**Product:** pneumatic three-jaw centric gripper for a robot's wrist

**Who needs it and why**
- A plant operator whose robots load round parts into machines. It runs and repairs the grippers itself.
- Parts must be centred as they are gripped, from outside or from inside a bore.

**Targets**
- Total grip of 4,000 N at 6 bar, with fingers 25 mm long
- 5 mm of travel for each finger
- Workpieces up to 20 kg
- At most 135 mm across, 60 mm tall and 1.6 kg, without fingers
- 4 million grips at 6 bar with 25 mm fingers
- IP40; dry indoor use
- Seals changed in the plant's workshop with ordinary hand tools

**Supply**
- Filtered air, 2 to 8 bar, from the robot's valve
- Hoses with G1/8 fittings, or air straight through the adapter plate

**Must fit**
- Adapter plate: three M6 threads on a 90 mm circle at 90°, 210° and 330°; two 5 mm dowels on the same circle at 0° and 120°; air outlets at radius 44 mm, at 75° and 105°
- Existing fingers: two M5 screws 19 mm apart with 8 mm centring sleeves, and one M4 midway. Some fingers reach in over the gripper's middle.
- Position sensing: smooth 8 mm inductive sensors at the fingers, or 4 mm round magnetic switches
- Spring-loaded workpiece stop: three 12 mm pins on a 58 mm circle, in line with the M6 bolts
- Dirt guards: two M3 screws at each finger, 31.4 mm apart and 32.7 mm above the plate

**Volume and maker**
- 500 a year
- A precision machining shop. The volume is too low for dedicated moulds or dies.

The designer's answer:

## What 4,000 N asks of each finger

Each finger presses with 4,000 / 3 = 1,333 N at 6 bar, and 1,778 N at 8 bar. The force acts 25 mm above the finger's seat, so the guides carry a large tipping moment.

The 20 kg part weighs 196 N. With a friction of 0.1 at the fingers, 4,000 N holds 400 N. That leaves about 10 m/s² for the robot's acceleration.

Gripping from outside and inside means full force both ways. A spring return is therefore out.

## The bolt circle sets the cylinder

| Drive | Sized at the limits | Result |
|---|---|---|
| Three radial cylinders | 1,333 / 0.6 = 2,222 mm², so Ø53 each | With 3 mm walls they take 59 of the 60 mm of height; no room for guides, and they need synchronising |
| One axial piston, 45° wedge | Ø78 bore gives 2,666 / tan(45° + 5.7°) = 2,180 N | Too weak |
| One axial piston, 24° wedge | 11.2 mm of piston travel for 5 mm of jaw | Chosen |

The M6 bolts pass outside the bore. Their Ø6.6 holes on Ø90 begin at radius 41.7, so a Ø78 bore leaves 2.7 mm of wall, or 2.2 mm at the relief round the air inlet. With a Ø16 rod, the closing side has π(78² − 16²)/4 = 4,577 mm² and gives 2,746 N at 6 bar. Opening gives 4% more.

## Why the ramp stands at 24°

A 30° ramp gives 2,666 / tan(35.7°) = 3,710 N before the guides take their share, which is too little. A 15° ramp needs 18.7 mm of piston travel and would pull the hooks right out of the jaws. At 24° the travel is 5 / tan 24.06° = 11.2 mm.

I allow 80 N of seal drag and a friction of 0.1:

- Ramps: 2,666 / tan(24.06° + 5.71°) = 4,660 N, or 1,554 N a jaw.
- Guides, jaws closed: the finger's force acts 41 mm from the hook's, over about 40 mm of guide. The guide carries about 1,400 N at its outer end and 500 N at its inner end, and so loses 190 N a jaw.
- Total grip: about 4,090 N.

The margin is 2%. At a friction of 0.12 the grip falls to about 3,800 N, so hooks and guides need EP grease; oil is not enough.

## Hooks that push and pull

The wedge has three arms, each ending in a slanted T-head in the nose of a jaw. The head's outer face opens the jaw and its inner flanks close it. One wedge moves all three jaws, so they stay centred.

Each head is 11 wide, 4 thick and 8 mm high, on a 4.2 mm neck. At the closed stop only 4.7 mm of its height is still in the jaw. Closing at 8 bar, the hook carries 1,221 / (sin 24° + 0.1 cos 24°) = 2,450 N. The flanks touch over 5.2 × 5.1 mm, which makes 92 MPa. Peak stress at the roots is estimated at 690 to 720 MPa, against some 860 MPa that case-hardened 16MnCr5 bears for long life. Wedge and jaws are both made of it.

The wedge is guided twice: its rod in a collar 8.7 mm long, and its hub between three flats level with the hooks. The piston floats 0.15 mm clear of the bore. It stops on the flange and on the collar's end, so the hooks take none of its end blow and only have to stop the jaws and fingers.

## Jaws in a light body

A steel body would break the mass limit: the aluminium housing weighs about 0.7 kg, and in steel it would be about 1.9 kg. I use hard-anodised 7075-T6 with ground steel jaws running directly in its T-slots. The slots are 16 mm wide at the neck and 23.6 mm at the ribs. Play is 0.06 mm before coating and about 0.03 mm after.

The finger's moment tries to open the slots at their roots, so these get a 0.5 mm radius.

Scallops between the jaws take away mass and give access to the M6 heads.

## Air and position sensing without cables inside

Two G1/8 ports stand in the cylinder wall at 75° and 105°. Each also connects to a plugged M5 port in the mounting face, for air through the plate. Shallow slots lead into the chambers, beyond the piston seal's travel.

Magnets in the piston work the 4 mm switches in two C-slots. The thinnest wall there is 1.0 mm, at a relief in the bore: 0.8 × 39.5 / 1.0 = 32 MPa. For the 8 mm sensors, a clamp sits behind each jaw and an adjustable steel block slides in the jaw's sole. The gripper itself holds no cable.

## Pieces for 500 a year

Everything is cut from bar or sheet.

| Piece | Material | Process |
|---|---|---|
| Body | 7075-T6 | Turned, milled, fine-bored, hard anodised, honed |
| Flange, piston | 7075-T6 | Turned, drilled, anodised |
| Wedge | 16MnCr5 | Turned, milled, case-hardened, ground |
| Jaws | 16MnCr5 | Milled, broached, case-hardened, ground |
| Sliding blocks | C45 | Milled, tapped, slit, nickel-plated |
| Sensor holders | 6061-T6 | Reamed, milled, slit, anodised |
| Cover | Stainless 304 | Laser-cut, countersunk |

Bought parts are NBR X-rings for piston and rod, O-rings, magnets, a spring pin, a bonded washer, plugs and screws; a holding valve and two G1/8 plugs have still to be added. The M8 piston screw at 20 N·m clamps with about 20 / (0.2 × 0.008) = 12,500 N, against 3,660 N from the air at 8 bar.

## Putting it together, and taking it apart

1. Seat the rod seal. Enter the wedge from the front and hold it forward.
2. Slide in the greased jaws with their blocks, flush with the rim.
3. Press the wedge home. A cone under its hooks spreads the jaws into line, and the hooks draw them back.
4. Push in the piston from the rear and fit its screw.
5. Fit port seals, flange, cover and sensor holders.

Before any work the fitter takes the part out of the fingers, shuts off the supply and vents both lines by hand at the holding valve. Air shut in at 8 bar would push on the flange with 4,778 × 0.8 = 3,820 N.

For a new piston seal, the fitter removes the flange and the piston screw. For the rod seal, the cover and any fingers over it come off too, and the wedge is pressed out forward. Hexagon and six-lobe keys, a torque wrench and a seal pick are enough, with a 12 mm bar for a piston that sticks.

## Check against the brief

| Target | Verdict |
|---|---|
| 4,000 N at 6 bar | To be tested; 4,090 N worked out, only with EP grease |
| 5 mm a finger | Missed by 0.07 mm: the hooks' play takes 0.06 / cos 24° from the 5 mm at each reversal. The piston needs 0.15 mm more travel |
| 20 kg | To be tested with the grip; 400 N of hold against 196 N at 6 bar. Missed at 2 bar: 4,090 × 835 / 2,666 = 1,280 N holds only 128 N. The buyer must say at what pressure 20 kg is carried, and a pressure switch has to stop the robot below it |
| 135 mm across, 60 mm tall | Met: 120 and 54 mm |
| 1.6 kg | Met: pieces add up to about 1.2 kg; 1.4 kg is specified |
| 4 million grips | To be tested; slot roots estimated at 128 MPa at 6 bar, against 165 MPa for 5 million |
| Air at 2 to 8 bar | At 2 bar to be tested; the piston gives 915 N against about 80 N of seal drag. At 8 bar the slot roots bear 171 MPa against a yield strength of about 500 MPa; long life is asked for at 6 bar, and is not assured at 8 bar when gripping from inside |
| IP40 | To be tested; running gaps are 0.3 mm or less. Open sensor bores end under the jaws, in blind grooves: with the jaws closed these stop 58.5 − 5 − 16.5 = 37 mm from the axis, and the wedge's well reaches only 21 mm out |
| Fingers over the middle | Met: they pass 0.4 mm above the cover |
| Seals with hand tools | Met: keys, a torque wrench and a pick do it; a piston that sticks is pushed out with a 12 mm bar, put through the rod's Ø16 guide once the wedge is out |
| Plate, fingers, hoses, accessories | Met for seats and threads: M6 and dowels on Ø90, air at radius 44 mm, finger screws 19 mm apart, pins on Ø58, guard screws 31.4 mm apart. Air through the plate also needs two G1/8 plugs for the side ports, which have to be added; switching of both kinds of sensor is to be tested |

Weak spots, and what they call for:

- At 8 bar, gripping from inside, the slot roots reach an estimated 171 MPa, so that life is not assured there. The 4 million grips are asked for at 6 bar, where the roots stay at 128 MPa. Whoever wants them from an 8 bar supply needs a regulator set to 6 bar, and gives up the extra grip.
- Fingers much longer than 25 mm raise this stress further, because their force acts further from the hook's, 16 mm below the seat. For fingers L mm long the regulator is therefore set to at most 6 × 41 / (L + 16) bar, so that the slots carry no more moment than from 25 mm fingers at 6 bar. At 50 mm that is 3.7 bar. The grip then falls to about 2,200 N and holds 220 N, which leaves a 20 kg part only about 1 m/s² of acceleration. The life with such fingers is unproved.
- The 24° ramp does not lock itself. If the air fails the part is released, unless a holding valve is fitted outside. So each gripper needs one in its box, which isn't in the parts list yet: a double pilot-operated check valve for 2 to 8 bar, with G1/8 ports and a hand vent for each line. It shuts in the air of both lines, for grips from outside and from inside. It goes into the two hoses close to the gripper, or into the lines just ahead of the adapter plate; a line that breaks between valve and gripper still releases the part. That hazard stays open: the buyer must say whether people can come near a held part, and if so the valve has to sit right on the gripper. How long it holds 20 kg has to be tested.

design.py (build123d, millimetres) builds the pieces and their assembly, and ends with product, the parts list, where each made piece names the folder of its shop programs. Its other words: bodies: what moves as one, the first standing still; joins: how the copies of a body hold; joints: a tree, each at 0 in the pose drawn; stops: copies that meet at the end of a range; loops: pins that close a linkage; order: each copy with the way it comes from, and how far; show: about six seconds of the product at work; stands: false if it is held, hung or bolted down; mounted: what a wall, door or bench holds; along: threaded on before the wire is fixed; part_of: the larger machine; carries: the load of its use; yearly: how many are made in a year; spec: the ratings, loads, sizes and flows of such a product; aside: pushed off its place meanwhile; drives: what moves each axis; tools: tool points with their payload.

FILE: design.py
"""Pneumatic three-jaw centric gripper, size 100, short stroke: one piston drives three base jaws through a wedge hook."""
from math import atan, cos, degrees, pi, radians, sin, sqrt, tan

from build123d import *


# Heights run along the gripper's axis from the mounting face; angles lie in the face, from the right.
JAW_ANGLES = (270, 150, 30)
BOLT_ANGLES = (90, 210, 330)
EDGE, LEAD, THREAD_LEAD = 0.3, 0.5, 0.2  # edge break, lead-in chamfer, countersink at a tapped hole's mouth
DRILL_POINT = 140  # degrees, at the bottom of a blind hole
PLAY = 0.06  # running clearance, off the sliding piece
PITCH = {2: 0.4, 2.5: 0.45, 3: 0.5, 4: 0.7, 5: 0.8, 8: 1.25}  # ISO metric coarse

# Drive. The jaws stand open, with the piston on its front stop; they close inward from there
JAW_STROKE, PISTON_STROKE = 5, 11.2
RAMP = degrees(atan(JAW_STROKE / PISTON_STROKE))
BORE_D, ROD_D = 78, 16
BAR, BAR_MAX = 6, 8  # working and highest pressure
GRIP, GRIP_AT, PAYLOAD = 4000, 25, 20  # newtons of the three jaws together; a short finger's length; kilograms
PISTON_RING, ROD_RING = (72.69, 2.62), (15.6, 1.78)  # sliding X-rings AS568-150 and -016: bore and cord, squeezed 12%
FLANGE_RING, PORT_RING = (75, 1.5), (5, 1)  # static O-rings

# Body, outside
CYLINDER_D, HEAD_D, FLAT_R = 100, 120, 50.2
FLANGE_T, HEAD_Z, LEDGE_Z, FACE_Z, TOP_Z = 5, 28.5, 36.5, 53, 54
SCALLOP_APEX, SCALLOP_R, SCALLOP_ANGLE = 34.8, 50, 20
SCALLOP_FOOT, SCALLOP_TOP = 4, 2
BOLT_R, BOLT_D, BOLT_SEAT_D, BOLT_SEAT_Z = 45, 6.6, 11, 32.5  # M6 on PCD 90
STAR_R, STAR_MOUTH_D, STAR_MOUTH, STAR_D = 29, 13, 2.5, 12  # seats of the pressure star, H8
SLOT_W, SLOT_RIB_W, SLOT_Z, RIB_H = 16, 23.6, 35.5, 9
SLOT_ROOT = 0.5  # radius at the roots of the T-slots' floor and lips, which bear the fingers' moment
GUARD_M, GUARD_Y, GUARD_Z = 3, 15.7, 32.7  # threads for the dirt cover
NOTCH_ANGLE, NOTCH_W, NOTCH_R, NOTCH_END = 228, 8, 43.8, 44
C_SLOT_D, C_SLOT_R, C_SLOT_Y, C_SLOT_END, C_SLOT_POINT = 4.1, 42.5, 2.5, 42.5, 118  # C-slots for 4 mm round magnetic switches
STAR_DEPTH, STAR_CORE_D, STAR_CORE_DEPTH, GUARD_THREAD = 12.5, 11.8, 13, 7

# Body, inside. The wedge is guided twice: by its rod in the collar, and by its hub between three flats, level with the hooks
COLLAR_D, COLLAR_Z, ROOF_Z, WELL_Z = 30, 23.2, 29, 31.9  # the collar's end is the piston's front stop
GUIDE_R, WELL_REACH, WELL_CORNER = 12, 21, 5.5  # the flats, and the room for the hooks
UNDERCUT_START, UNDERCUT_CORNER = 6.5, 10  # the T-slots end short of the axis and leave the flats standing
BORE_LEAD = (0.5, 1.2)  # 23 degree lead-in for the seals
ROD_GROOVE_D, ROD_GROOVE_W, ROD_SEAL_Z = 19.1, 2, 25.4
DOWEL_ANGLES, DOWEL_D, DOWEL_DEPTH = (0, 120), 5, 7  # H7, on the bolt circle

# Air
OPEN_ANGLE, CLOSE_ANGLE, PORT_Z = 75, 105, 13
PORT_D, PORT_CORE, PORT_PITCH, PORT_DEPTH, PORT_DRILLED = 9.73, 8.8, 0.907, 7.4, 8.8  # G1/8 port, ISO 16030
PORT_FACE_D, PORT_FACE_R = 15, 49.3  # its sealing face
HOSELESS_R = 44
RISER_R, RISER_D = 43, 3  # joins each side port, beyond the end of a fitting's stud, to its hoseless port
GALLERY_D, GALLERY_H, GALLERY_R = 20, 1.5, 33  # from the closing riser to the front chamber, ahead of the piston seal's travel
INLET_R, INLET_Z = 32, 10.6  # a like slot from the opening port to the rear chamber
BORE_RELIEF = (9, 10.7)  # the bore is wider round the inlet, so that the piston seal goes in without touching its edge
PORT_SEAL_D, PORT_SEAL_DEPTH = 7, 0.75
PLUG_M, PLUG_L = 5, 5  # hoseless and purge ports
PURGE_ANGLE, PURGE_Y, PURGE_Z, PURGE_D, PURGE_DEPTH, PURGE_THREAD = 330, 14, 32.7, 3.3, 38, 6.5

# Flange
SPIGOT_D, SPIGOT_H, SPIGOT_BORE = 77.9, 3.7, 72
SPIGOT_GROOVE_D, SPIGOT_GROOVE_W, SPIGOT_SEAL_Z = 75.6, 2, 6.9
SUMP_D, SUMP_Z = 15, 2  # room for the piston screw's head
FLANGE_SCREW_ANGLES, FLANGE_SCREW_R, FLANGE_SCREW_M, FLANGE_SCREW_L = (60, 180, 300), 43.5, 5, 12
FLANGE_HOLE_D, FLANGE_SINK_D, FLANGE_SCREW_SUNK, FLANGE_THREAD = 5.5, 11.4, 0.1, 8.5
DOWEL_CLEAR_D = 5.2

# Piston, heights from its rear boss. The rod carries it clear of the bore, which only its seal touches
PISTON_Z = FLANGE_T + PISTON_STROKE
PISTON_D, PISTON_H, PISTON_SKIRT_D, PISTON_RIM_Z = 77.7, 11.5, 70, 6.1
REAR_BOSS_D, PISTON_BOSS_H = 56, 0.8  # the rear stop, which lands near the flange's screws
DISH_D, DISH_CORNER, DISH_Z = 34, 1.5, COLLAR_Z - PISTON_Z  # takes the collar
PISTON_GROOVE_D, PISTON_GROOVE_W, PISTON_SEAL_Z = 73.4, 3, 8.8
PILOT_DEPTH = 1.8  # the rod's seat
PISTON_SCREW_M, PISTON_SCREW_L, PISTON_HOLE_D, PISTON_SEAT_D, PISTON_SEAT_DEPTH = 8, 16, 8.5, 15, 2.7
WASHER_D, WASHER_BORE, WASHER_T = 14, 8.7, 1  # bonded seal M8
MAGNET_D, MAGNET_H, MAGNET_R, MAGNET_SEAT_D, MAGNET_SEAT_DEPTH = 6, 3, 32, 6.1, 3.2
MAGNET_ANGLES = [NOTCH_ANGLE - a for a in JAW_ANGLES]  # one faces the C-slots whichever way the wedge goes in
PIN_D, PIN_L, PIN_R, PIN_IN_ROD, PIN_HOLE_D, PIN_HOLE_DEPTH = 1.5, 5, 6, 3.9, 1.8, 1.4  # spring pin, tight in the rod and free in the piston

# Cover: its top lies under the jaws' pads, so that fingers may reach in over it
COVER_D, COVER_T, COVER_Z, COVER_FLAT_R, COVER_SEAT_D = 38.8, 2, 51.6, 17.6, 39.4
COVER_SCREW_R, COVER_SCREW_M, COVER_SINK_D, COVER_EDGE = 16, 2.5, 5.5, 0.2
COVER_SCREW_L, COVER_HOLE_D, COVER_THREAD = 6, 2.9, 5
STEP_Z = COVER_Z - 0.2  # the jaws' steps and the wedge's top pass under it

# Wedge
ROD_Z = COLLAR_Z - PILOT_DEPTH
WEDGE_L, WEDGE_H, ARM_REACH = STEP_Z - ROD_Z, 8, 20
HOOK_R, HOOK_W, HOOK_T, HOOK_NECK, HOOK_GROOVE, HOOK_ROOT = 17, 11, 4, 4.2, 4.3, 0.5  # HOOK_R: the ramp at the wedge's top
SPREAD_R = 16.2  # a 45 degree cone under the hooks finds the jaws' slots and pushes the jaws into line
HEEL_R = 9  # the hub's lower edge is bevelled alike behind each groove, and passes the jaws' noses meanwhile
ROD_LEAD, ROD_ROOT, ROD_THREAD = (0.3, 0.8), 0.5, 14.5

# Jaw, from the sole under its outer end
JAW_END_R, PAD_L, RIB_W = 58.5, 33.5, 23
SOLE_Z = SLOT_Z + PLAY / 2
JAW_H = TOP_Z - SOLE_Z
JAW_L, RIB_L, RIB_BEVEL, RIB_ROOT = 48.5, 43, 35, 3  # the ribs' inner ends are bevelled, to pass the wedge's guide
RELIEF_Z, RELIEF_H, RELIEF_DEPTH = 9.05, 0.6, 0.2  # run-out for the grinding wheel at the foot of the neck
LIP_T, HOOK_SLOT_W, HOOK_SLOT_ROOT, LIP_LEAD = 4, 12, 0.8, 0.8  # the gaps beside the hook hold grease
HOOK_MOUTH_W = HOOK_NECK + 2 * HOOK_ROOT
FINGER_X, FINGER_PITCH, FINGER_M, MIDDLE_M = -15.5, 19, 5, 4
SLEEVE_D, SLEEVE_DEPTH = 8, 3.2  # H7 seats for centring sleeves
END_M, END_Y, END_Z = 2.5, 4.9, 6.7
FINGER_THREAD, MIDDLE_THREAD, END_THREAD = 9.5, 7, 4
GREASE_X, GREASE_L, GREASE_H, GREASE_DEPTH, GREASE_R = -21, 22, 3, 0.8, 10
TRACK_W, TRACK_H, TRACK_LIP, TRACK_WING_Y = 7.4, 4.6, 1.9, 5.2  # the sliding block's groove, undercut on one side
TRACK_L, TRACK_CORNER = 16, 3.5  # behind the block it is empty: the sensor's free zone

# Sliding block: a spindle in its side runs in a half thread of the jaw, and a countersunk screw spreads its slit to lock it
SPINDLE_M, SPINDLE_SPOT, LOCK_M, LOCK_SPOT, LOCK_SINK_D, BLOCK_SLIT = 3, (-TRACK_W / 2, 3.2), 2, (1.6, 2.4), 3.8, 0.5
BLOCK_X = -1.5  # from 1 to -4 its inner edge trips the sensor anywhere in the jaw's stroke
BLOCK_L, BLOCK_PLAY, BLOCK_SOLE, BLOCK_HINGE_Z, LOCK_L = 5, 0.05, 0.1, 3.8, 5
SPINDLE_L, SPINDLE_THREAD, KEY_WAY_D = 3, 9.5, 2

# Sensor holder, from the middle of its back
SENSOR_R, SENSOR_D, SENSOR_HOLE_D = 49.5, 8, 8.5  # for flush inductive sensors with a smooth 8 mm barrel
SENSOR_GROOVE_R, SENSOR_GROOVE_D = 49, 9.5
HOLDER_R, HOLDER_Z, HOLDER_W, HOLDER_L, HOLDER_T, HOLDER_CORNER = 44.7, 21, 17, 13, 9.8, 0.5
POCKET_W, POCKET_L, POCKET_CORNER = 18, 14, 2
HOLDER_M, HOLDER_SCREW_X, HOLDER_SCREW_Y = 2.5, 5.7, 3
HOLDER_SEAT_D, HOLDER_SEAT_DEPTH = 4.7, 2.5
HOLDER_HOLE_D, HOLDER_THREAD = 2.7, 3.6
SLIT_W, SLIT_Z, HOLDER_SCREW_L, CLAMP_SCREW_L = 0.8, 4.4, 10, 6
FIXING_SPOTS = [(-HOLDER_SCREW_X, side * HOLDER_SCREW_Y) for side in (-1, 1)]

SIX_LOBE = {2: (3.8, 1.2, 1.75), 2.5: (4.7, 1.5, 2.4)}  # ISO 14581: the head's diameter and height, and the recess (T6, T8)

AXIS_HEIGHT = HEAD_D / 2
BELOW = (Align.CENTER, Align.CENTER, Align.MAX)
ABOVE = (Align.CENTER, Align.CENTER, Align.MIN)
FROM_LEFT = (Align.MIN, Align.CENTER)
FROM_RIGHT = (Align.MAX, Align.CENTER)


def polar(r, angle, y=0):
    """The point r out along the ray at that angle, and y to the left of the ray."""
    a = radians(angle)
    return r * cos(a) - y * sin(a), r * sin(a) + y * cos(a)


def side_plane(r, angle, z=0):
    """A plane that faces outward at that angle: x runs across, y along the gripper's axis."""
    return Plane((*polar(r, angle), z), x_dir=(*polar(0, angle, 1), 0), z_dir=(*polar(1, angle), 0))


def ramp_plane(r, z, angle=0, slant=RAMP):
    """The cross-section of a hook: x is the ramp's outward normal, z runs up the ramp."""
    a = radians(slant)
    return Plane((*polar(r, angle), z), x_dir=(*polar(cos(a), angle), sin(a)), z_dir=(*polar(-sin(a), angle), cos(a)))


def rear(z):
    """A plane at that height that faces the robot."""
    return Location((0, 0, z), (180, 0, 0))


def core_d(m):
    return round(m - PITCH[m], 2) if m < 8 else 6.8


def drilled(m, thread):
    """How deep the core hole under a blind thread is."""
    return round(thread + 1.6 * PITCH[m], 1)


def bore(d, depth, lead=0):
    """A hole down from each current location, with a 45 degree lead-in."""
    Cylinder(d / 2, depth, align=BELOW, mode=Mode.SUBTRACT)
    if lead:
        Cone(d / 2, d / 2 + lead, lead, align=BELOW, mode=Mode.SUBTRACT)


def tapped(m, thread, lead=0):
    """A blind thread down from each current location."""
    bore(m, thread, lead)
    bore(core_d(m), drilled(m, thread))


def drill_point(d, angle, align=BELOW):
    """The cone that a drill leaves beyond each current location."""
    radii = (0, d / 2) if align == BELOW else (d / 2, 0)
    Cone(*radii, d / 2 / tan(radians(angle / 2)), align=align, mode=Mode.SUBTRACT)


def turned(points):
    """The half section through these (radius, height) points."""
    with BuildSketch(Plane.XZ) as section:
        Polygon(*points, align=None)
    return section.sketch


def groove(d, out, middle, width):
    """The corners of a seal's groove in a diameter, from below."""
    return [(out / 2, middle - width / 2), (d / 2, middle - width / 2), (d / 2, middle + width / 2), (out / 2, middle + width / 2)]


def scallop_line(offset=0, reach=46):
    """The scallop's wall, or a line offset outward from it, for the scallop at 0 degrees: start, two tangent points, end."""
    a = radians(SCALLOP_ANGLE)
    centre, r = SCALLOP_APEX + SCALLOP_R / cos(a), SCALLOP_R - offset
    x, y = centre - r * cos(a), r * sin(a)
    far = x + (reach - y) * tan(a)
    return [(far, -reach), (x, -y), (x, y), (far, reach)]


def scallop():
    """What is milled away between two jaws: the wall with its round foot and top, swept along the scallop."""
    start, first, second, end = scallop_line()
    outward = Vector(*polar(1, SCALLOP_ANGLE))
    height, width = FACE_Z - LEDGE_Z, 20
    with BuildPart() as cut:
        with BuildLine(Plane.XY.offset(LEDGE_Z)) as path:
            Line(start, first)
            RadiusArc(first, second, SCALLOP_R)
            Line(second, end)
        with BuildSketch(Plane((*start, LEDGE_Z), x_dir=outward, z_dir=outward.cross(Vector(0, 0, 1)))):
            with BuildLine():
                FilletPolyline((width, 0), (0, 0), (0, height - SCALLOP_TOP), radius=SCALLOP_FOOT)
                RadiusArc((0, height - SCALLOP_TOP), (-SCALLOP_TOP, height), -SCALLOP_TOP)
                Polyline((-SCALLOP_TOP, height), (-SCALLOP_TOP, height + 1), (width, height + 1), (width, 0))
            make_face()
        sweep(path=path.line)
    return cut.part


def undercut():
    """The room for a jaw's ribs, from its inner end outward, with its round roots."""
    with BuildPart() as cut:
        with BuildSketch(Plane.XY.offset(SLOT_Z)):
            RectangleRounded(HEAD_D + UNDERCUT_CORNER, SLOT_RIB_W, UNDERCUT_CORNER, align=FROM_LEFT)
        extrude(amount=RIB_H)
        fillet(cut.edges().filter_by(Plane.XY), SLOT_ROOT)
    return cut.part


def on_rim(y):
    """How far out the head's rim stands, y beside a slot's middle."""
    return sqrt((HEAD_D / 2) ** 2 - y ** 2)


def on_slot_mouth(p):
    """Whether that point lies where a T-slot comes out of the head's rim."""
    in_line = any(polar(p.X, -a, p.Y)[0] > 0 and abs(polar(p.X, -a, p.Y)[1]) < SLOT_RIB_W / 2 + 0.01 for a in JAW_ANGLES)
    return in_line and abs(Vector(p.X, p.Y).length - HEAD_D / 2) < 0.01 and SLOT_Z - 0.01 < p.Z < FACE_Z - 1


def c_slot_spots():
    return [polar(C_SLOT_R, NOTCH_ANGLE, side * C_SLOT_Y) for side in (-1, 1)]


def make_body():
    cylinder, head, rod, wall = CYLINDER_D / 2, HEAD_D / 2, ROD_D / 2, BORE_D / 2
    (wider, ramp), (low, high) = BORE_LEAD, BORE_RELIEF
    with BuildPart() as body:
        # Cylinder and head, with the bore and its relief, and the collar with the rod's guide and seal groove
        revolve(turned([
            (wall + wider, FLANGE_T), (cylinder - EDGE, FLANGE_T), (cylinder, FLANGE_T + EDGE), (cylinder, HEAD_Z),
            (head - EDGE, HEAD_Z), (head, HEAD_Z + EDGE), (head, FACE_Z - EDGE), (head - EDGE, FACE_Z), (rod, FACE_Z),
            *reversed(groove(ROD_GROOVE_D, ROD_D, ROD_SEAL_Z, ROD_GROOVE_W)),
            (rod, COLLAR_Z + EDGE), (rod + EDGE, COLLAR_Z), (COLLAR_D / 2, COLLAR_Z), (COLLAR_D / 2, ROOF_Z), (wall, ROOF_Z),
            (wall, high + ramp), (wall + wider, high), (wall + wider, low), (wall, low - ramp), (wall, FLANGE_T + ramp)]), Axis.Z)

        # Flats, scallops and the open seats of the mounting bolts
        with Locations(*[side_plane(FLAT_R, a, FACE_Z) for a in BOLT_ANGLES]):
            Box(HEAD_D, 2 * FACE_Z, head - FLAT_R, align=ABOVE, mode=Mode.SUBTRACT)
        with PolarLocations(0, 3, BOLT_ANGLES[0]):
            add(scallop(), mode=Mode.SUBTRACT)
        with BuildSketch(Plane.XY.offset(BOLT_SEAT_Z)):
            with PolarLocations(BOLT_R + BOLT_SEAT_D / 2, 3, BOLT_ANGLES[0]):
                SlotCenterToCenter(BOLT_SEAT_D, BOLT_SEAT_D)
        extrude(amount=FACE_Z - BOLT_SEAT_Z, mode=Mode.SUBTRACT)
        with Locations(*[(*polar(BOLT_R, a), BOLT_SEAT_Z) for a in BOLT_ANGLES]):
            bore(BOLT_D, BOLT_SEAT_Z, EDGE)

        # T-slots
        with BuildSketch(Plane.XY.offset(SLOT_Z)):
            with PolarLocations(0, 3, JAW_ANGLES[0]):
                Rectangle(head + 1, SLOT_W, align=FROM_LEFT)
        extrude(amount=FACE_Z - SLOT_Z, mode=Mode.SUBTRACT)
        with PolarLocations(UNDERCUT_START, 3, JAW_ANGLES[0]):
            add(undercut(), mode=Mode.SUBTRACT)
        chamfer([edge for edge in body.edges() if on_slot_mouth(edge @ 0.5)], EDGE)
        for a in JAW_ANGLES:
            for start, z in ((UNDERCUT_START + UNDERCUT_CORNER, SLOT_Z + RIB_H), (0, FACE_Z)):
                with BuildSketch(side_plane(start, a)):
                    with Locations(*[(side * SLOT_W / 2, z) for side in (-1, 1)]):
                        RegularPolygon(EDGE, 4)  # both edges of each lip are broken
                extrude(amount=head, mode=Mode.SUBTRACT)

        # The wedge's well with its three guide flats, and the cover's seat over it
        with BuildSketch(Plane.XY.offset(WELL_Z)):
            RegularPolygon(GUIDE_R, 3, major_radius=False, rotation=JAW_ANGLES[0])
            Circle(WELL_REACH - WELL_CORNER, mode=Mode.INTERSECT)
            with PolarLocations(WELL_REACH / 2, 3, JAW_ANGLES[0]):
                RectangleRounded(WELL_REACH, SLOT_W, WELL_CORNER)
        extrude(amount=FACE_Z - WELL_Z, mode=Mode.SUBTRACT)
        for a in BOLT_ANGLES:
            with BuildSketch(side_plane(0, a - 90)):
                with Locations((GUIDE_R, COVER_Z)):
                    RegularPolygon(LEAD, 4)
            extrude(amount=SLOT_W / 2, both=True, mode=Mode.SUBTRACT)
        with Locations((0, 0, WELL_Z)):
            bore(ROD_D, EDGE, EDGE)
        with Locations((0, 0, FACE_Z)):
            bore(COVER_SEAT_D, FACE_Z - COVER_Z)
        with Locations(*[(*polar(COVER_SCREW_R, a), COVER_Z) for a in BOLT_ANGLES]):
            tapped(COVER_SCREW_M, COVER_THREAD)

        # Seats of the pressure star
        with Locations(*[(*polar(STAR_R, a), FACE_Z) for a in BOLT_ANGLES]):
            bore(STAR_MOUTH_D, STAR_MOUTH, EDGE)
            bore(STAR_D, STAR_DEPTH)
            bore(STAR_CORE_D, STAR_CORE_DEPTH)
            with Locations((0, 0, -STAR_CORE_DEPTH)):
                drill_point(STAR_CORE_D, DRILL_POINT)
            with Locations((0, 0, -STAR_MOUTH)):
                bore(STAR_D, EDGE, EDGE)

        # Behind each jaw: the holder's pocket, the sensor's way, and the threads for the dirt cover
        for a in JAW_ANGLES:
            with BuildSketch(side_plane(HOLDER_R, a, HOLDER_Z)):
                RectangleRounded(POCKET_W, POCKET_L, POCKET_CORNER)
            extrude(amount=cylinder - HOLDER_R + 1, mode=Mode.SUBTRACT)
            with Locations(side_plane(HOLDER_R, a, HOLDER_Z)), Locations(*FIXING_SPOTS):
                tapped(HOLDER_M, HOLDER_THREAD)
            with Locations((*polar(SENSOR_R, a), SLOT_Z)):
                bore(SENSOR_HOLE_D, SLOT_Z - HOLDER_Z)
            with Locations((*polar(SENSOR_GROOVE_R, a), HOLDER_Z - POCKET_L / 2)):
                bore(SENSOR_GROOVE_D, HOLDER_Z)
            with Locations(side_plane(head, a, GUARD_Z)), Locations((-GUARD_Y, 0), (GUARD_Y, 0)):
                tapped(GUARD_M, GUARD_THREAD)
                bore(GUARD_M, *[head - on_rim(GUARD_Y) + THREAD_LEAD] * 2)

        # Notch with the two C-slots
        with BuildSketch(side_plane(NOTCH_R, NOTCH_ANGLE)):
            SlotOverall(2 * NOTCH_END, NOTCH_W, rotation=90)
        extrude(amount=head - NOTCH_R, mode=Mode.SUBTRACT)
        with Locations(*[(*spot, C_SLOT_END) for spot in c_slot_spots()]):
            bore(C_SLOT_D, C_SLOT_END)
            drill_point(C_SLOT_D, C_SLOT_POINT, ABOVE)

        # Air: side ports, risers from the hoseless ports, the ways into both chambers, and the purge port
        with Locations(*[side_plane(PORT_FACE_R, a, PORT_Z) for a in (OPEN_ANGLE, CLOSE_ANGLE)]):
            Cylinder(PORT_FACE_D / 2, cylinder - PORT_FACE_R + 1, align=ABOVE, mode=Mode.SUBTRACT)
            bore(PORT_D, PORT_DEPTH)
            bore(PORT_CORE, PORT_DRILLED)
        for a, end in ((OPEN_ANGLE, PORT_Z), (CLOSE_ANGLE, ROOF_Z)):
            with Locations(Pos(*polar(HOSELESS_R, a)) * rear(FLANGE_T)):
                bore(PORT_SEAL_D, PORT_SEAL_DEPTH)
            with Locations(Pos(*polar(RISER_R, a)) * rear(FLANGE_T)):
                bore(RISER_D, end - FLANGE_T)
        with Locations((*polar(INLET_R, OPEN_ANGLE), INLET_Z), (*polar(GALLERY_R, CLOSE_ANGLE), ROOF_Z)):
            bore(GALLERY_D, GALLERY_H)
        with Locations(side_plane(FLAT_R, PURGE_ANGLE, PURGE_Z)), Locations((PURGE_Y, 0)):
            tapped(PLUG_M, PURGE_THREAD)
            bore(PURGE_D, PURGE_DEPTH)
            with Locations((0, 0, -PURGE_DEPTH)):
                drill_point(PURGE_D, DRILL_POINT)

        # Rear face: the flange's threads and the dowel holes
        with Locations(*[Pos(*polar(FLANGE_SCREW_R, a)) * rear(FLANGE_T) for a in FLANGE_SCREW_ANGLES]):
            tapped(FLANGE_SCREW_M, FLANGE_THREAD)
        with Locations(*[Pos(*polar(BOLT_R, a)) * rear(FLANGE_T) for a in DOWEL_ANGLES]):
            bore(DOWEL_D, DOWEL_DEPTH, EDGE)
    return body.part


def make_flange():
    rim, spigot, top = CYLINDER_D / 2, SPIGOT_D / 2, FLANGE_T + SPIGOT_H
    with BuildPart() as flange:
        revolve(turned([
            (0, 0), (rim - EDGE, 0), (rim, EDGE), (rim, FLANGE_T - EDGE), (rim - EDGE, FLANGE_T), (spigot, FLANGE_T),
            *groove(SPIGOT_GROOVE_D, SPIGOT_D, SPIGOT_SEAL_Z, SPIGOT_GROOVE_W),
            (spigot, top - EDGE), (spigot - EDGE, top), (SPIGOT_BORE / 2, top), (SPIGOT_BORE / 2, FLANGE_T),
            (SUMP_D / 2, FLANGE_T), (SUMP_D / 2, SUMP_Z), (0, SUMP_Z)]), Axis.Z)
        with BuildSketch():
            with PolarLocations(BOLT_R, 3, BOLT_ANGLES[0]):
                Circle(BOLT_D / 2)
            with PolarLocations(SENSOR_GROOVE_R, 3, JAW_ANGLES[0]):
                Circle(SENSOR_GROOVE_D / 2)
            with PolarLocations(NOTCH_R, 1, NOTCH_ANGLE):
                Rectangle(rim - NOTCH_R + 1, NOTCH_W, align=FROM_LEFT)
            with Locations(*c_slot_spots()):
                Circle(C_SLOT_D / 2)
            with Locations(*[polar(BOLT_R, a) for a in DOWEL_ANGLES]):
                Circle(DOWEL_CLEAR_D / 2)
            with Locations(*[polar(HOSELESS_R, a) for a in (OPEN_ANGLE, CLOSE_ANGLE)]):
                Circle(PLUG_M / 2)  # hoseless ports, M5
        extrude(amount=FLANGE_T, mode=Mode.SUBTRACT)
        with Locations(*[Pos(*polar(FLANGE_SCREW_R, a)) * rear(0) for a in FLANGE_SCREW_ANGLES]):
            bore(FLANGE_HOLE_D, FLANGE_T, (FLANGE_SINK_D - FLANGE_HOLE_D) / 2)
    return flange.part


def make_piston():
    rim, skirt, stop, dish = PISTON_D / 2, PISTON_SKIRT_D / 2, REAR_BOSS_D / 2, DISH_D / 2
    with BuildPart() as piston:
        revolve(turned([
            (0, 0), (stop - PISTON_BOSS_H, 0), (stop, PISTON_BOSS_H), (skirt - LEAD, PISTON_BOSS_H), (skirt, PISTON_BOSS_H + LEAD),
            (skirt, PISTON_RIM_Z), (rim - EDGE, PISTON_RIM_Z), (rim, PISTON_RIM_Z + EDGE),
            *groove(PISTON_GROOVE_D, PISTON_D, PISTON_SEAL_Z, PISTON_GROOVE_W),
            (rim, PISTON_H - EDGE), (rim - EDGE, PISTON_H), (dish + EDGE, PISTON_H), (dish, PISTON_H - EDGE), (dish, DISH_Z), (0, DISH_Z)]), Axis.Z)
        fillet(piston.edges().filter_by(GeomType.CIRCLE).filter_by_position(Axis.Z, DISH_Z, DISH_Z), DISH_CORNER)
        with Locations((0, 0, DISH_Z)):
            bore(ROD_D, PILOT_DEPTH, EDGE)
            bore(PISTON_HOLE_D, DISH_Z)
        with Locations(rear(0)):
            bore(PISTON_SEAT_D, PISTON_SEAT_DEPTH, EDGE)
        with Locations((PIN_R, 0, DISH_Z - PILOT_DEPTH)):
            bore(PIN_HOLE_D, PIN_HOLE_DEPTH)
        with Locations(*[(*polar(MAGNET_R, a), PISTON_H) for a in MAGNET_ANGLES]):
            bore(MAGNET_SEAT_D, MAGNET_SEAT_DEPTH, EDGE)
    return piston.part


def make_wedge():
    rod, under = (ROD_D - PLAY) / 2, WEDGE_L - WEDGE_H
    with BuildPart() as wedge:
        # The rod, and the head's blank with the cone under it
        revolve(turned([
            (0, 0), (rod - ROD_LEAD[0], 0), (rod, ROD_LEAD[1]), (rod, under), (SPREAD_R, under),
            (ARM_REACH, under + ARM_REACH - SPREAD_R), (ARM_REACH, WEDGE_L), (0, WEDGE_L)]), Axis.Z)
        fillet(wedge.edges().filter_by(GeomType.CIRCLE).filter_by_position(Axis.Z, under, under).sort_by(SortBy.RADIUS)[0], ROD_ROOT)

        # The hub's three guide flats, and the arms between them
        with BuildSketch():
            RegularPolygon(GUIDE_R - PLAY / 2, 3, major_radius=False)
            with PolarLocations(0, 3):
                Rectangle(2 * ARM_REACH, HOOK_W, align=FROM_LEFT)
        extrude(amount=WEDGE_L, mode=Mode.INTERSECT)

        # The hooks
        for a in (0, 120, 240):
            with BuildSketch(ramp_plane(HOOK_R, WEDGE_L, a)):
                Rectangle(WEDGE_H, 2 * HOOK_W, align=FROM_LEFT)  # the ramp that opens the jaw
                for side in (-1, 1):
                    with Locations((-HOOK_T, side * (HOOK_NECK + HOOK_W) / 2)):
                        RectangleRounded(HOOK_GROOVE, HOOK_W, HOOK_ROOT, align=FROM_RIGHT)  # the groove whose flank closes it
                    with Locations((-HOOK_T, side * HOOK_W)):
                        Rectangle(HOOK_T, HOOK_W, align=FROM_LEFT)
                    with Locations((0, side * HOOK_W / 2), (-HOOK_T, side * HOOK_W / 2)):
                        RegularPolygon(EDGE, 4)
            extrude(amount=2 * WEDGE_H, both=True, mode=Mode.SUBTRACT)
            with BuildSketch(ramp_plane(HEEL_R, under, a, -45)):
                with Locations(*[(0, side * (HOOK_NECK + HOOK_W) / 2) for side in (-1, 1)]):
                    RectangleRounded(HOOK_GROOVE, HOOK_W, HOOK_ROOT, align=FROM_LEFT)
            extrude(amount=HOOK_GROOVE, mode=Mode.SUBTRACT)
        with Locations(rear(0)):
            tapped(PISTON_SCREW_M, ROD_THREAD)
            with Locations((PIN_R, 0)):
                bore(PIN_D, PIN_IN_ROD)
    return wedge.part


def tee(neck, wide, z0, z1, z2):
    """A T-section's corners: wide from z0 to z1, then the neck on to z2."""
    half = [(wide / 2, z0), (wide / 2, z1), (neck / 2, z1), (neck / 2, z2)]
    return half + [(-y, z) for y, z in reversed(half)]


def lip_top():
    """Where the lips' flank comes out of the jaw's step, from its outer end."""
    return HOOK_R - JAW_END_R - (HOOK_T + PLAY / 2) / cos(radians(RAMP))


def make_jaw():
    neck, rib, nose, step = SLOT_W - PLAY, RIB_H - PLAY, -HOOK_T - LIP_T, STEP_Z - SOLE_Z
    with BuildPart() as jaw:
        with BuildSketch(Plane.YZ) as section:
            Polygon(*tee(neck, RIB_W, 0, rib, JAW_H), align=None)
            chamfer([v for v in section.vertices() if abs(v.X) > neck / 2 + 1], EDGE)
            with Locations((-neck / 2, RELIEF_Z + RELIEF_H / 2), (neck / 2, RELIEF_Z + RELIEF_H / 2)):
                Rectangle(2 * RELIEF_DEPTH, RELIEF_H, mode=Mode.SUBTRACT)
        extrude(amount=-JAW_L)
        with Locations((-PAD_L, 0, step)):
            Box(JAW_L, RIB_W, JAW_H, align=(Align.MAX, Align.CENTER, Align.MIN), mode=Mode.SUBTRACT)
        chamfer(jaw.edges().group_by(Axis.Z)[-1], EDGE)

        # The ribs' bevelled inner ends
        with BuildSketch():
            with BuildLine():
                x, y = polar(JAW_H, RIB_BEVEL)
                FilletPolyline((-JAW_L, neck / 2), (-RIB_L, neck / 2), (x - RIB_L, y + neck / 2), radius=RIB_ROOT)
                Polyline((x - RIB_L, y + neck / 2), (-JAW_L, y + neck / 2), (-JAW_L, neck / 2))
            make_face()
            mirror(about=Plane.XZ)
        extrude(amount=RELIEF_Z, dir=(0, 0, 1), mode=Mode.SUBTRACT)

        # The slanted nose with the T-slot for the wedge's hook, and the lead-in on top of its lips
        with BuildSketch(ramp_plane(HOOK_R - JAW_END_R, step)):
            with Locations((PLAY / 2, 0)):
                RectangleRounded(HOOK_T + PLAY, HOOK_SLOT_W, HOOK_SLOT_ROOT, align=FROM_RIGHT)
                Rectangle(JAW_H, HOOK_MOUTH_W, align=FROM_RIGHT)
            with Locations((nose, 0)):
                Rectangle(JAW_H, 2 * RIB_W, align=FROM_RIGHT)
            with Locations((nose, -HOOK_MOUTH_W / 2), (nose, HOOK_MOUTH_W / 2)):
                RegularPolygon(LEAD, 4)
        extrude(amount=2 * JAW_H, both=True, mode=Mode.SUBTRACT)
        with BuildSketch(Plane.XY.offset(step)):
            with Locations((lip_top() + LIP_LEAD, 0)):
                SlotOverall(HOOK_SLOT_W + 2 * EDGE, 4 * LIP_LEAD, rotation=90)
        extrude(amount=-1.9 * LIP_LEAD, taper=45, mode=Mode.SUBTRACT)

        # Grease pockets in the ribs
        with BuildSketch(Plane.XY.offset((rib - GREASE_H) / 2)):
            with Locations(*[(GREASE_X, side * (RIB_W / 2 - GREASE_DEPTH + GREASE_R)) for side in (-1, 1)]):
                SlotCenterToCenter(GREASE_L, 2 * GREASE_R)
        extrude(amount=GREASE_H, mode=Mode.SUBTRACT)

        # The finger's seats and threads
        with Locations((FINGER_X, 0, JAW_H)):
            tapped(MIDDLE_M, MIDDLE_THREAD, THREAD_LEAD)
            with GridLocations(FINGER_PITCH, 0, 2, 1):
                bore(SLEEVE_D, SLEEVE_DEPTH, EDGE)
                tapped(FINGER_M, FINGER_THREAD)

        # The holes in the end, and the sliding block's groove, which takes away half of the spindle's thread
        with Locations(Plane.YZ):
            with Locations((-END_Y, END_Z), (END_Y, END_Z)):
                tapped(END_M, END_THREAD, THREAD_LEAD)
            with Locations(SPINDLE_SPOT):
                tapped(SPINDLE_M, SPINDLE_THREAD, THREAD_LEAD)
        with BuildSketch():
            RectangleRounded(2 * TRACK_L, TRACK_W, TRACK_CORNER)
        extrude(amount=TRACK_H, mode=Mode.SUBTRACT)
        with BuildSketch():
            RectangleRounded(2 * (TRACK_L + LEAD), TRACK_W + 2 * LEAD, TRACK_CORNER + LEAD)
        extrude(amount=2 * LEAD, taper=45, mode=Mode.SUBTRACT)
        with BuildSketch(Plane.XY.offset(TRACK_LIP)):
            with Locations((0, TRACK_WING_Y - TRACK_CORNER)):
                SlotOverall(2 * TRACK_L, 2 * TRACK_CORNER)
        extrude(amount=TRACK_H - TRACK_LIP, mode=Mode.SUBTRACT)
    return jaw.part


def make_sliding_block():
    """The inductive sensor's target. Its origin lies under its outer face, level with the jaw's sole."""
    side, wing, lip, top = TRACK_W / 2 - BLOCK_PLAY, TRACK_WING_Y - EDGE, TRACK_LIP + BLOCK_PLAY, TRACK_H - BLOCK_PLAY
    with BuildPart() as block:
        with BuildSketch(Plane.YZ):
            Polygon((-side, BLOCK_SOLE), (side, BLOCK_SOLE), (side, lip), (wing, lip), (wing, top), (-side, top), align=None)
            with Locations((LOCK_SPOT[0], 0)):
                Rectangle(BLOCK_SLIT, 2 * BLOCK_HINGE_Z, mode=Mode.SUBTRACT)
        extrude(amount=BLOCK_L, dir=(-1, 0, 0))
        with Locations((-BLOCK_L / 2, SPINDLE_SPOT[0], 0)):
            Box(SPINDLE_L + 2 * BLOCK_PLAY, SPINDLE_M + BLOCK_PLAY, TRACK_H, align=ABOVE, mode=Mode.SUBTRACT)  # the spindle's bed
        with Locations(Plane.YZ):
            with Locations(LOCK_SPOT):
                bore(LOCK_M, BLOCK_L, (LOCK_SINK_D - LOCK_M) / 2)
            with Locations(SPINDLE_SPOT):
                bore(KEY_WAY_D, BLOCK_L / 2, EDGE)
    return block.part


def make_cover():
    with BuildPart() as cover:
        with BuildSketch():
            Circle(COVER_D / 2)
            with PolarLocations(COVER_FLAT_R, 3, JAW_ANGLES[0]):
                Rectangle(COVER_D, COVER_D, align=FROM_LEFT, mode=Mode.SUBTRACT)
        extrude(amount=COVER_T)
        fillet(cover.edges().group_by(Axis.Z)[-1], COVER_EDGE)
        with Locations(*[(*polar(COVER_SCREW_R, a), COVER_T) for a in BOLT_ANGLES]):
            bore(COVER_HOLE_D, COVER_T, (COVER_SINK_D - COVER_HOLE_D) / 2)
    return cover.part


def make_sensor_holder():
    with BuildPart() as holder:
        with BuildSketch():
            RectangleRounded(HOLDER_W, HOLDER_L, HOLDER_CORNER)
        extrude(amount=HOLDER_T)
        for side in (-1, 1):
            with Locations(Plane((0, side * HOLDER_L / 2, SENSOR_R - HOLDER_R), z_dir=(0, side, 0))):
                bore(SENSOR_D, HOLDER_L, EDGE if side < 0 else 0)
        with Locations((0, 0, SLIT_Z)):
            Box(HOLDER_W, 2 * HOLDER_L, SLIT_W, align=(Align.MIN, Align.CENTER, Align.MIN), mode=Mode.SUBTRACT)
        with Locations((0, 0, HOLDER_T)):
            with Locations(*FIXING_SPOTS):
                bore(HOLDER_SEAT_D, HOLDER_SEAT_DEPTH)
                bore(HOLDER_HOLE_D, HOLDER_T)
            with Locations((HOLDER_SCREW_X, 0)):
                bore(HOLDER_SEAT_D, HOLDER_SEAT_DEPTH)
                bore(HOLDER_HOLE_D, HOLDER_T - SLIT_Z)
                bore(HOLDER_M, HOLDER_T)
    return holder.part


# Bought parts

def socket(z, across, depth):
    """A hexagon socket, down from that height."""
    with BuildSketch(Plane.XY.offset(z)) as key:
        RegularPolygon(across / 2, 6, major_radius=False)
    extrude(key.sketch, amount=-depth, mode=Mode.SUBTRACT)


def shank(m, length):
    return [(0, -length), (0.38 * m, -length), (m / 2, 0.12 * m - length)]


def make_cap_screw(length, head=4.5, key=2):  # ISO 4762 M2.5
    m = HOLDER_M
    with BuildPart() as screw:
        revolve(turned([*shank(m, length), (m / 2, 0), (head / 2, 0), (head / 2, 0.9 * m), (head / 2 - 0.1 * m, m), (0, m)]), Axis.Z)
        socket(m, key, 0.55 * m)
    return screw.part


def make_set_screw(m, length):  # ISO 4026
    key, depth = {3: (1.5, 1.2), 5: (2.5, 2)}[m]
    with BuildPart() as screw:
        revolve(turned([*shank(m, length), (m / 2, 0), (0, 0)]), Axis.Z)
        socket(0, key, depth)
    return screw.part


def make_flange_screw(head=11.2, key=3):  # ISO 10642 M5
    m = FLANGE_SCREW_M
    with BuildPart() as screw:
        revolve(turned([*shank(m, FLANGE_SCREW_L), (m / 2, (m - head) / 2), (head / 2, 0), (0, 0)]), Axis.Z)
        socket(0, key, 2.2)
    return screw.part


def make_piston_screw(head=14, height=4.4, rim=0.7, crown=5.8, key=5):  # ISO 7380 M8
    m = PISTON_SCREW_M
    with BuildPart() as screw:
        with BuildSketch(Plane.XZ):
            with BuildLine():
                Polyline((crown / 2 + 0.2, height), (0, height), *shank(m, PISTON_SCREW_L), (m / 2, 0), (head / 2, 0), (head / 2, rim))
                RadiusArc((head / 2, rim), (crown / 2 + 0.2, height), -head / 2)
            make_face()
        revolve(axis=Axis.Z)
        socket(height, key, 2.6)
    return screw.part


def make_six_lobe_screw(m, length):  # ISO 14581
    head, height, lobes = SIX_LOBE[m]
    with BuildPart() as screw:
        revolve(turned([*shank(m, length), (m / 2, -height), (head / 2, (head - m) / 2 - height), (head / 2, 0), (0, 0)]), Axis.Z)
        with BuildSketch():
            Circle(lobes / 2)
            with PolarLocations(0.55 * lobes, 6):
                Circle(0.2 * lobes, mode=Mode.SUBTRACT)
        extrude(amount=-0.3 * m, mode=Mode.SUBTRACT)
    return screw.part


def make_o_ring(inside, cord):
    with BuildPart() as ring:
        Torus((inside + cord) / 2, cord / 2)
    return ring.part


def make_x_ring(middle_d, cord):
    """As it sits, with its four lips on both sides of that diameter."""
    lip = 0.2 * cord
    with BuildPart() as ring:
        with BuildSketch(Plane.XZ):
            with Locations((middle_d / 2, 0)):
                Rectangle(cord - lip, cord - lip)
                with GridLocations(cord - 2 * lip, cord - 2 * lip, 2, 2):
                    Circle(lip)
        revolve(axis=Axis.Z)
    return ring.part


def make_magnet():
    with BuildPart() as magnet:
        Cylinder(MAGNET_D / 2, MAGNET_H, align=ABOVE)
        chamfer(magnet.edges().filter_by(GeomType.CIRCLE), 0.2)
    return magnet.part


def make_index_pin(wall=0.4, slit=0.2):  # ISO 8752, as it sits in its hole
    with BuildPart() as pin:
        Cylinder(PIN_D / 2, PIN_L, align=ABOVE)
        chamfer(pin.edges().filter_by(GeomType.CIRCLE), wall / 2)
        with BuildSketch():
            Circle(PIN_D / 2 - wall)
            Rectangle(PIN_D, slit, align=FROM_LEFT)
        extrude(amount=PIN_L, mode=Mode.SUBTRACT)
    return pin.part


def make_seal_washer():
    with BuildPart() as washer:
        with BuildSketch():
            Circle(WASHER_D / 2)
            Circle(WASHER_BORE / 2, mode=Mode.SUBTRACT)
        extrude(amount=WASHER_T)
    return washer.part

MOUNT = Location((0, 0, AXIS_HEIGHT), (90, 0, 0))

if __name__ == "__main__":
    jaw, block, holder = make_jaw(), make_sliding_block(), make_sensor_holder()
    spindle, lock_screw, magnet = make_set_screw(SPINDLE_M, SPINDLE_L), make_six_lobe_screw(LOCK_M, LOCK_L), make_magnet()
    holder_screw, clamp_screw = make_cap_screw(HOLDER_SCREW_L), make_cap_screw(CLAMP_SCREW_L)
    flange_screw, cover_screw = make_flange_screw(), make_six_lobe_screw(COVER_SCREW_M, COVER_SCREW_L)
    plug, port_seal = make_set_screw(PLUG_M, PLUG_L), make_o_ring(*PORT_RING)
    piston_at = MOUNT * Location((0, 0, PISTON_Z), JAW_ANGLES[0])
    wedge_at = MOUNT * Location((0, 0, ROD_Z), JAW_ANGLES[0])
    jaws_at = [MOUNT * Location((*polar(JAW_END_R, a), SOLE_Z), a) for a in JAW_ANGLES]
    holders_at = [MOUNT * side_plane(HOLDER_R, a, HOLDER_Z).location for a in JAW_ANGLES]
    ports_at = [MOUNT * Pos(*polar(HOSELESS_R, a)) for a in (OPEN_ANGLE, CLOSE_ANGLE)]
    jaw_end, screw_seat = Plane.YZ.location, HOLDER_T - HOLDER_SEAT_DEPTH
    lock_head = BLOCK_X + SIX_LOBE[LOCK_M][1] - (LOCK_SINK_D - LOCK_M) / 2
    assembly = Compound(children=[
        MOUNT * make_body(),  # Body-1
        MOUNT * make_flange(),  # Flange-1
        MOUNT * Pos(0, 0, COVER_Z) * make_cover(),  # Cover-1
        piston_at * make_piston(),  # Piston-1
        wedge_at * make_wedge(),  # Wedge-1
        *[at * jaw for at in jaws_at],  # Jaw
        *[at * Pos(BLOCK_X, 0, 0) * block for at in jaws_at],  # Sliding block
        *[at * jaw_end * Pos(*SPINDLE_SPOT, BLOCK_X - (BLOCK_L - SPINDLE_L) / 2) * spindle for at in jaws_at],  # Adjusting screw
        *[at * jaw_end * Pos(*LOCK_SPOT, lock_head) * lock_screw for at in jaws_at],  # Lock screw
        *[at * holder for at in holders_at],  # Sensor holder
        *[at * Pos(*spot, screw_seat) * holder_screw for at in holders_at for spot in FIXING_SPOTS],  # Holder screw
        *[at * Pos(HOLDER_SCREW_X, 0, screw_seat) * clamp_screw for at in holders_at],  # Clamp screw
        *[MOUNT * Pos(*polar(COVER_SCREW_R, a), COVER_Z + COVER_T) * cover_screw for a in BOLT_ANGLES],  # Cover screw
        *[MOUNT * Pos(*polar(FLANGE_SCREW_R, a)) * rear(FLANGE_SCREW_SUNK) * flange_screw for a in FLANGE_SCREW_ANGLES],  # Flange screw
        piston_at * rear(PISTON_SEAT_DEPTH - WASHER_T) * make_piston_screw(),  # Piston screw-1
        piston_at * rear(PISTON_SEAT_DEPTH) * make_seal_washer(),  # Seal washer-1
        wedge_at * Pos(PIN_R, 0, PIN_IN_ROD - PIN_L) * make_index_pin(),  # Index pin-1
        *[piston_at * Pos(*polar(MAGNET_R, a), PISTON_H - MAGNET_SEAT_DEPTH) * magnet for a in MAGNET_ANGLES],  # Magnet
        piston_at * Pos(0, 0, PISTON_SEAL_Z) * make_x_ring((PISTON_GROOVE_D + BORE_D) / 2, PISTON_RING[1]),  # Piston seal-1
        MOUNT * Pos(0, 0, ROD_SEAL_Z) * make_x_ring((ROD_D - PLAY + ROD_GROOVE_D) / 2, ROD_RING[1]),  # Rod seal-1
        MOUNT * Pos(0, 0, SPIGOT_SEAL_Z) * make_o_ring(*FLANGE_RING),  # Flange seal-1
        *[at * Pos(0, 0, FLANGE_T + PORT_SEAL_DEPTH / 2) * port_seal for at in ports_at],  # Port seal
        *[at * rear(0) * plug for at in ports_at],  # Plug
        MOUNT * side_plane(FLAT_R, PURGE_ANGLE, PURGE_Z).location * Pos(PURGE_Y, 0) * plug,  # Plug-3
    ])


def way(angle, out=1, forward=0):
    """A direction in the room: outward at that angle, and forward along the gripper's axis."""
    x, y = polar(out, angle)
    return [x, -forward, y]


def spot(r, angle, z):
    """A point of the gripper, in the room."""
    x, y = polar(r, angle)
    return [x, -z, y + AXIS_HEIGHT]


def o_ring(inside, cord):
    return {"bought": f"ORING {inside}x{cord}", "material": "rubber NBR"}


def x_ring(inside, cord, grams):
    return {"bought": f"X-ring seal {inside} x {cord}, NBR 70", "material": "rubber NBR", "finish": "black rubber", "grams": grams}


def six_lobe(m, length, grams):
    return {"bought": f"countersunk six-lobe screw ISO 14581 M{m}x{length}", "material": "stainless steel 304", "finish": "stainless steel", "grams": grams,
            "threads": [{"male": True, "d": m, "pitch": PITCH[m], "from": [0, 0, -SIX_LOBE[m][1]], "to": [0, 0, -length]}]}


def copies(name, count):
    return [f"{name}-{n + 1}" for n in range(count)]


FRONT, REAR = way(0, 0, 1), way(0, 0, -1)
JAWS = list(enumerate(JAW_ANGLES, 1))
PISTON_AREA = pi * (BORE_D ** 2 - ROD_D ** 2) / 4  # on the closing side

product = {
    "name": "Pneumatic three-jaw centric gripper",
    "yearly": 500,
    # The fingers' centring sleeves and the adapter plate's O-rings come loose in the box and are left off
    "pieces": {
        "Body": {"folder": "body", "material": "aluminium 7075-T6", "finish": "#33373e anodised aluminium"},
        "Flange": {"folder": "flange", "material": "aluminium 7075-T6", "finish": "#2b2d31 anodised aluminium"},
        "Piston": {"folder": "piston", "material": "aluminium 7075-T6", "finish": "anodised aluminium"},
        "Wedge": {"folder": "wedge", "material": "case-hardening steel 16MnCr5", "finish": "steel"},
        "Jaw": {"folder": "jaw", "material": "case-hardening steel 16MnCr5", "finish": "#dadcdf ground steel"},
        "Sliding block": {"folder": "sliding_block", "material": "steel C45", "finish": "nickel"},
        "Sensor holder": {"folder": "sensor_holder", "material": "aluminium 6061-T6", "finish": "#eceef0 anodised aluminium"},
        "Cover": {"folder": "cover", "material": "stainless steel 304", "finish": "#e8e4de stainless steel"},
        "Adjusting screw": {"bought": f"ISO4026 M{SPINDLE_M}x{SPINDLE_L}"},
        "Lock screw": six_lobe(LOCK_M, LOCK_L, 0.15),
        "Holder screw": {"bought": f"ISO4762 M2.5x{HOLDER_SCREW_L}", "finish": "stainless steel"},
        "Clamp screw": {"bought": f"ISO4762 M2.5x{CLAMP_SCREW_L}", "finish": "stainless steel"},
        "Cover screw": six_lobe(COVER_SCREW_M, COVER_SCREW_L, 0.3),
        "Flange screw": {"bought": f"ISO10642 M5x{FLANGE_SCREW_L}"},
        "Piston screw": {"bought": f"ISO7380 M8x{PISTON_SCREW_L}"},  # 10.9, tightened to 20 N m
        "Seal washer": {"bought": "bonded seal washer 8.7 x 14 x 1, steel with NBR lip", "material": "steel", "finish": "zinc steel", "grams": 0.7},
        "Index pin": {"bought": f"spring pin ISO 8752 {PIN_D}x{PIN_L}", "material": "spring steel", "finish": "blackened steel", "grams": 0.05},
        "Magnet": {"bought": f"MAGNET {MAGNET_D}x{MAGNET_H}"},
        "Piston seal": x_ring(*PISTON_RING, 1.7),
        "Rod seal": x_ring(*ROD_RING, 0.2),
        "Flange seal": o_ring(*FLANGE_RING),
        "Port seal": o_ring(*PORT_RING),
        "Plug": {"bought": f"ISO4026 M5x{PLUG_L}"},
    },
    "bodies": {
        "housing": ["Body-1"],
        "piston": ["Piston-1", "Wedge-1", "Piston screw-1", "Seal washer-1", "Index pin-1", *copies("Magnet", 3), "Piston seal-1"],
        **{f"jaw {n}": [f"Jaw-{n}", f"Sliding block-{n}", f"Adjusting screw-{n}", f"Lock screw-{n}"] for n, a in JAWS},
    },
    "joins": [*[[magnet, "Piston-1", "glue"] for magnet in copies("Magnet", 3)], ["Index pin-1", "Wedge-1", "press"]],
    # Each jaw is ground to suit its own anodised slot, to 0.03 of play; the sizes give the play before the coat
    "joints": [
        {"name": "piston", "type": "slide", "on": "housing", "moves": "piston", "at": spot(0, 0, ROD_SEAL_Z), "axis": FRONT, "range": [-PISTON_STROKE, 0]},
        *[{"name": f"jaw {n}", "type": "slide", "on": "housing", "moves": f"jaw {n}", "at": spot(JAW_END_R + FINGER_X, a, SLOT_Z + RIB_H / 2), "axis": way(a), "range": [-JAW_STROKE, 0]} for n, a in JAWS],
    ],
    "stops": [{"joint": "piston", "at": -PISTON_STROKE, "between": ["Piston-1", "Flange-1"]}, {"joint": "piston", "at": 0, "between": ["Piston-1", "Body-1"]}],
    "loops": [{"type": "slot", "between": [f"jaw {n}", "piston"], "at": spot(HOOK_R - 1, a, STEP_Z - 2.5), "axis": way(a + 90),
               "along": way(a, -sin(radians(RAMP)), cos(radians(RAMP)))} for n, a in JAWS],
    # Supply: filtered air, 2 to 8 bar, from a 5/2 valve outside; about 105 cm3 a cycle. Air at the opening port drives the piston forward,
    # air at the closing port drives it back. There is no board, lead or brake: the sensors are accessories and bring their own cables.
    # The forces are those of closing; opening has the rod's area too and gives 4% more
    "drives": [{"joint": "piston", "by": ["Body-1", "Piston-1"], "rated": round(PISTON_AREA * BAR / 10), "peak": round(PISTON_AREA * BAR_MAX / 10), "speed": 110}],
    "tools": [{"on": "Jaw-1", "at": spot(0, 0, TOP_Z + GRIP_AT), "payload_kg": PAYLOAD}],  # all three jaws hold it, through the user's fingers
    "carries": [{"on": copies("Jaw", 3), "newtons": round(9.81 * PAYLOAD)}],
    "order": [
        {"put": ["Body-1"]},
        {"put": ["Rod seal-1"], "from": REAR, "travel": 30},
        {"group": "wedge", "steps": [
            {"put": ["Wedge-1"]},
            {"put": ["Index pin-1"], "from": REAR, "travel": 8}]},
        {"put": ["@wedge"], "from": FRONT, "travel": 35},
        # The wedge is held forward, its rod's end in the guide, while the jaws go in flush with the rim. Pressed home, its cone
        # spreads them by 2.2 and its hooks draw them back; they find their slots from 0.8 further in to 4.3 further out
        *[step for n, a in JAWS for step in (
            {"group": f"jaw {n}", "steps": [
                {"group": f"block {n}", "steps": [
                    {"put": [f"Sliding block-{n}"]},
                    {"put": [f"Lock screw-{n}"], "from": way(a), "travel": 8},
                    {"put": [f"Adjusting screw-{n}"], "from": way(a - 90), "travel": 5}]},
                {"put": [f"Jaw-{n}"]},
                {"put": [f"@block {n}"], "from": way(a), "travel": 10}]},
            {"put": [f"@jaw {n}"], "from": way(a), "travel": 55, "aside": dict.fromkeys(["Wedge-1", "Index pin-1"], way(0, 0, WEDGE_H + 0.2))})],
        {"group": "piston", "steps": [
            {"put": ["Piston-1"]},
            {"put": copies("Magnet", 3), "from": FRONT, "travel": 10},
            {"put": ["Piston seal-1"], "from": FRONT, "travel": 10}]},
        {"put": ["@piston"], "from": REAR, "travel": 30},
        {"group": "piston screw", "steps": [
            {"put": ["Piston screw-1"]},
            {"put": ["Seal washer-1"], "from": FRONT, "travel": 18}]},
        {"put": ["@piston screw"], "from": REAR, "travel": 35},
        {"put": copies("Port seal", 2), "from": REAR, "travel": 8},
        {"group": "flange", "steps": [
            {"put": ["Flange-1"]},
            {"put": ["Flange seal-1"], "from": FRONT, "travel": 8},
            {"put": copies("Plug", 2), "from": REAR, "travel": 8}]},
        {"put": ["@flange"], "from": REAR, "travel": 15},
        {"put": copies("Flange screw", 3), "from": REAR, "travel": 20},
        {"put": ["Plug-3"], "from": way(PURGE_ANGLE), "travel": 10},
        {"put": ["Cover-1"], "from": FRONT, "travel": 8},
        {"put": copies("Cover screw", 3), "from": FRONT, "travel": 10},
        *[step for n, a in JAWS for step in (
            {"put": [f"Sensor holder-{n}"], "from": way(a), "travel": 20},
            {"put": [f"Holder screw-{2 * n - 1}", f"Holder screw-{2 * n}", f"Clamp screw-{n}"], "from": way(a), "travel": 22})],
    ],
    "show": [{"move": {"piston": -PISTON_STROKE}, "seconds": 1.5}, {"move": {"piston": 0}, "seconds": 1.5}] * 2,
    "stands": False,
    "mounted": ["Flange-1", "Body-1"],  # the user's three M6 bolts draw both onto the adapter plate
    "part_of": "industrial robot",
    "spec": {
        "grams": 1400,
        "size": [HEAD_D, None, TOP_Z],
        "ip": 40,
        "mates": [["Body-1", "G1/8"], ["Body-1", "PCD 90"], ["Flange-1", "M5"], ["Jaw-1", "M5"]],
        # Hooks, guides and seals get EP grease at assembly and at each service: the rated grip needs a friction of 0.1 or less.
        "work": [{"drive": "piston", "by": "fluid", "out": "jaw 1", "travel": JAW_STROKE, "newtons": GRIP, "rated": round(PISTON_AREA * BAR / 10)}],
        "loads": [{"in": "Body-1", "bar": BAR_MAX},
                  *[{"on": f"Jaw-{n}", "newtons": round(GRIP / 3 * BAR_MAX / BAR), "way": way(a), "at": spot(JAW_END_R + FINGER_X, a, TOP_Z + GRIP_AT)} for n, a in JAWS]],
        "flows": [{"of": "air", "bar": BAR, "in": spot(PORT_FACE_R - 2, OPEN_ANGLE, PORT_Z), "out": spot(BORE_D / 2 - 2, OPEN_ANGLE + 180, PORT_Z), "bore": 1.5},
                  {"of": "air", "bar": BAR, "in": spot(PORT_FACE_R - 2, CLOSE_ANGLE, PORT_Z), "out": spot(BORE_D / 2 - 10, CLOSE_ANGLE, ROOF_Z - 0.6), "bore": 1.5}],
    },
}
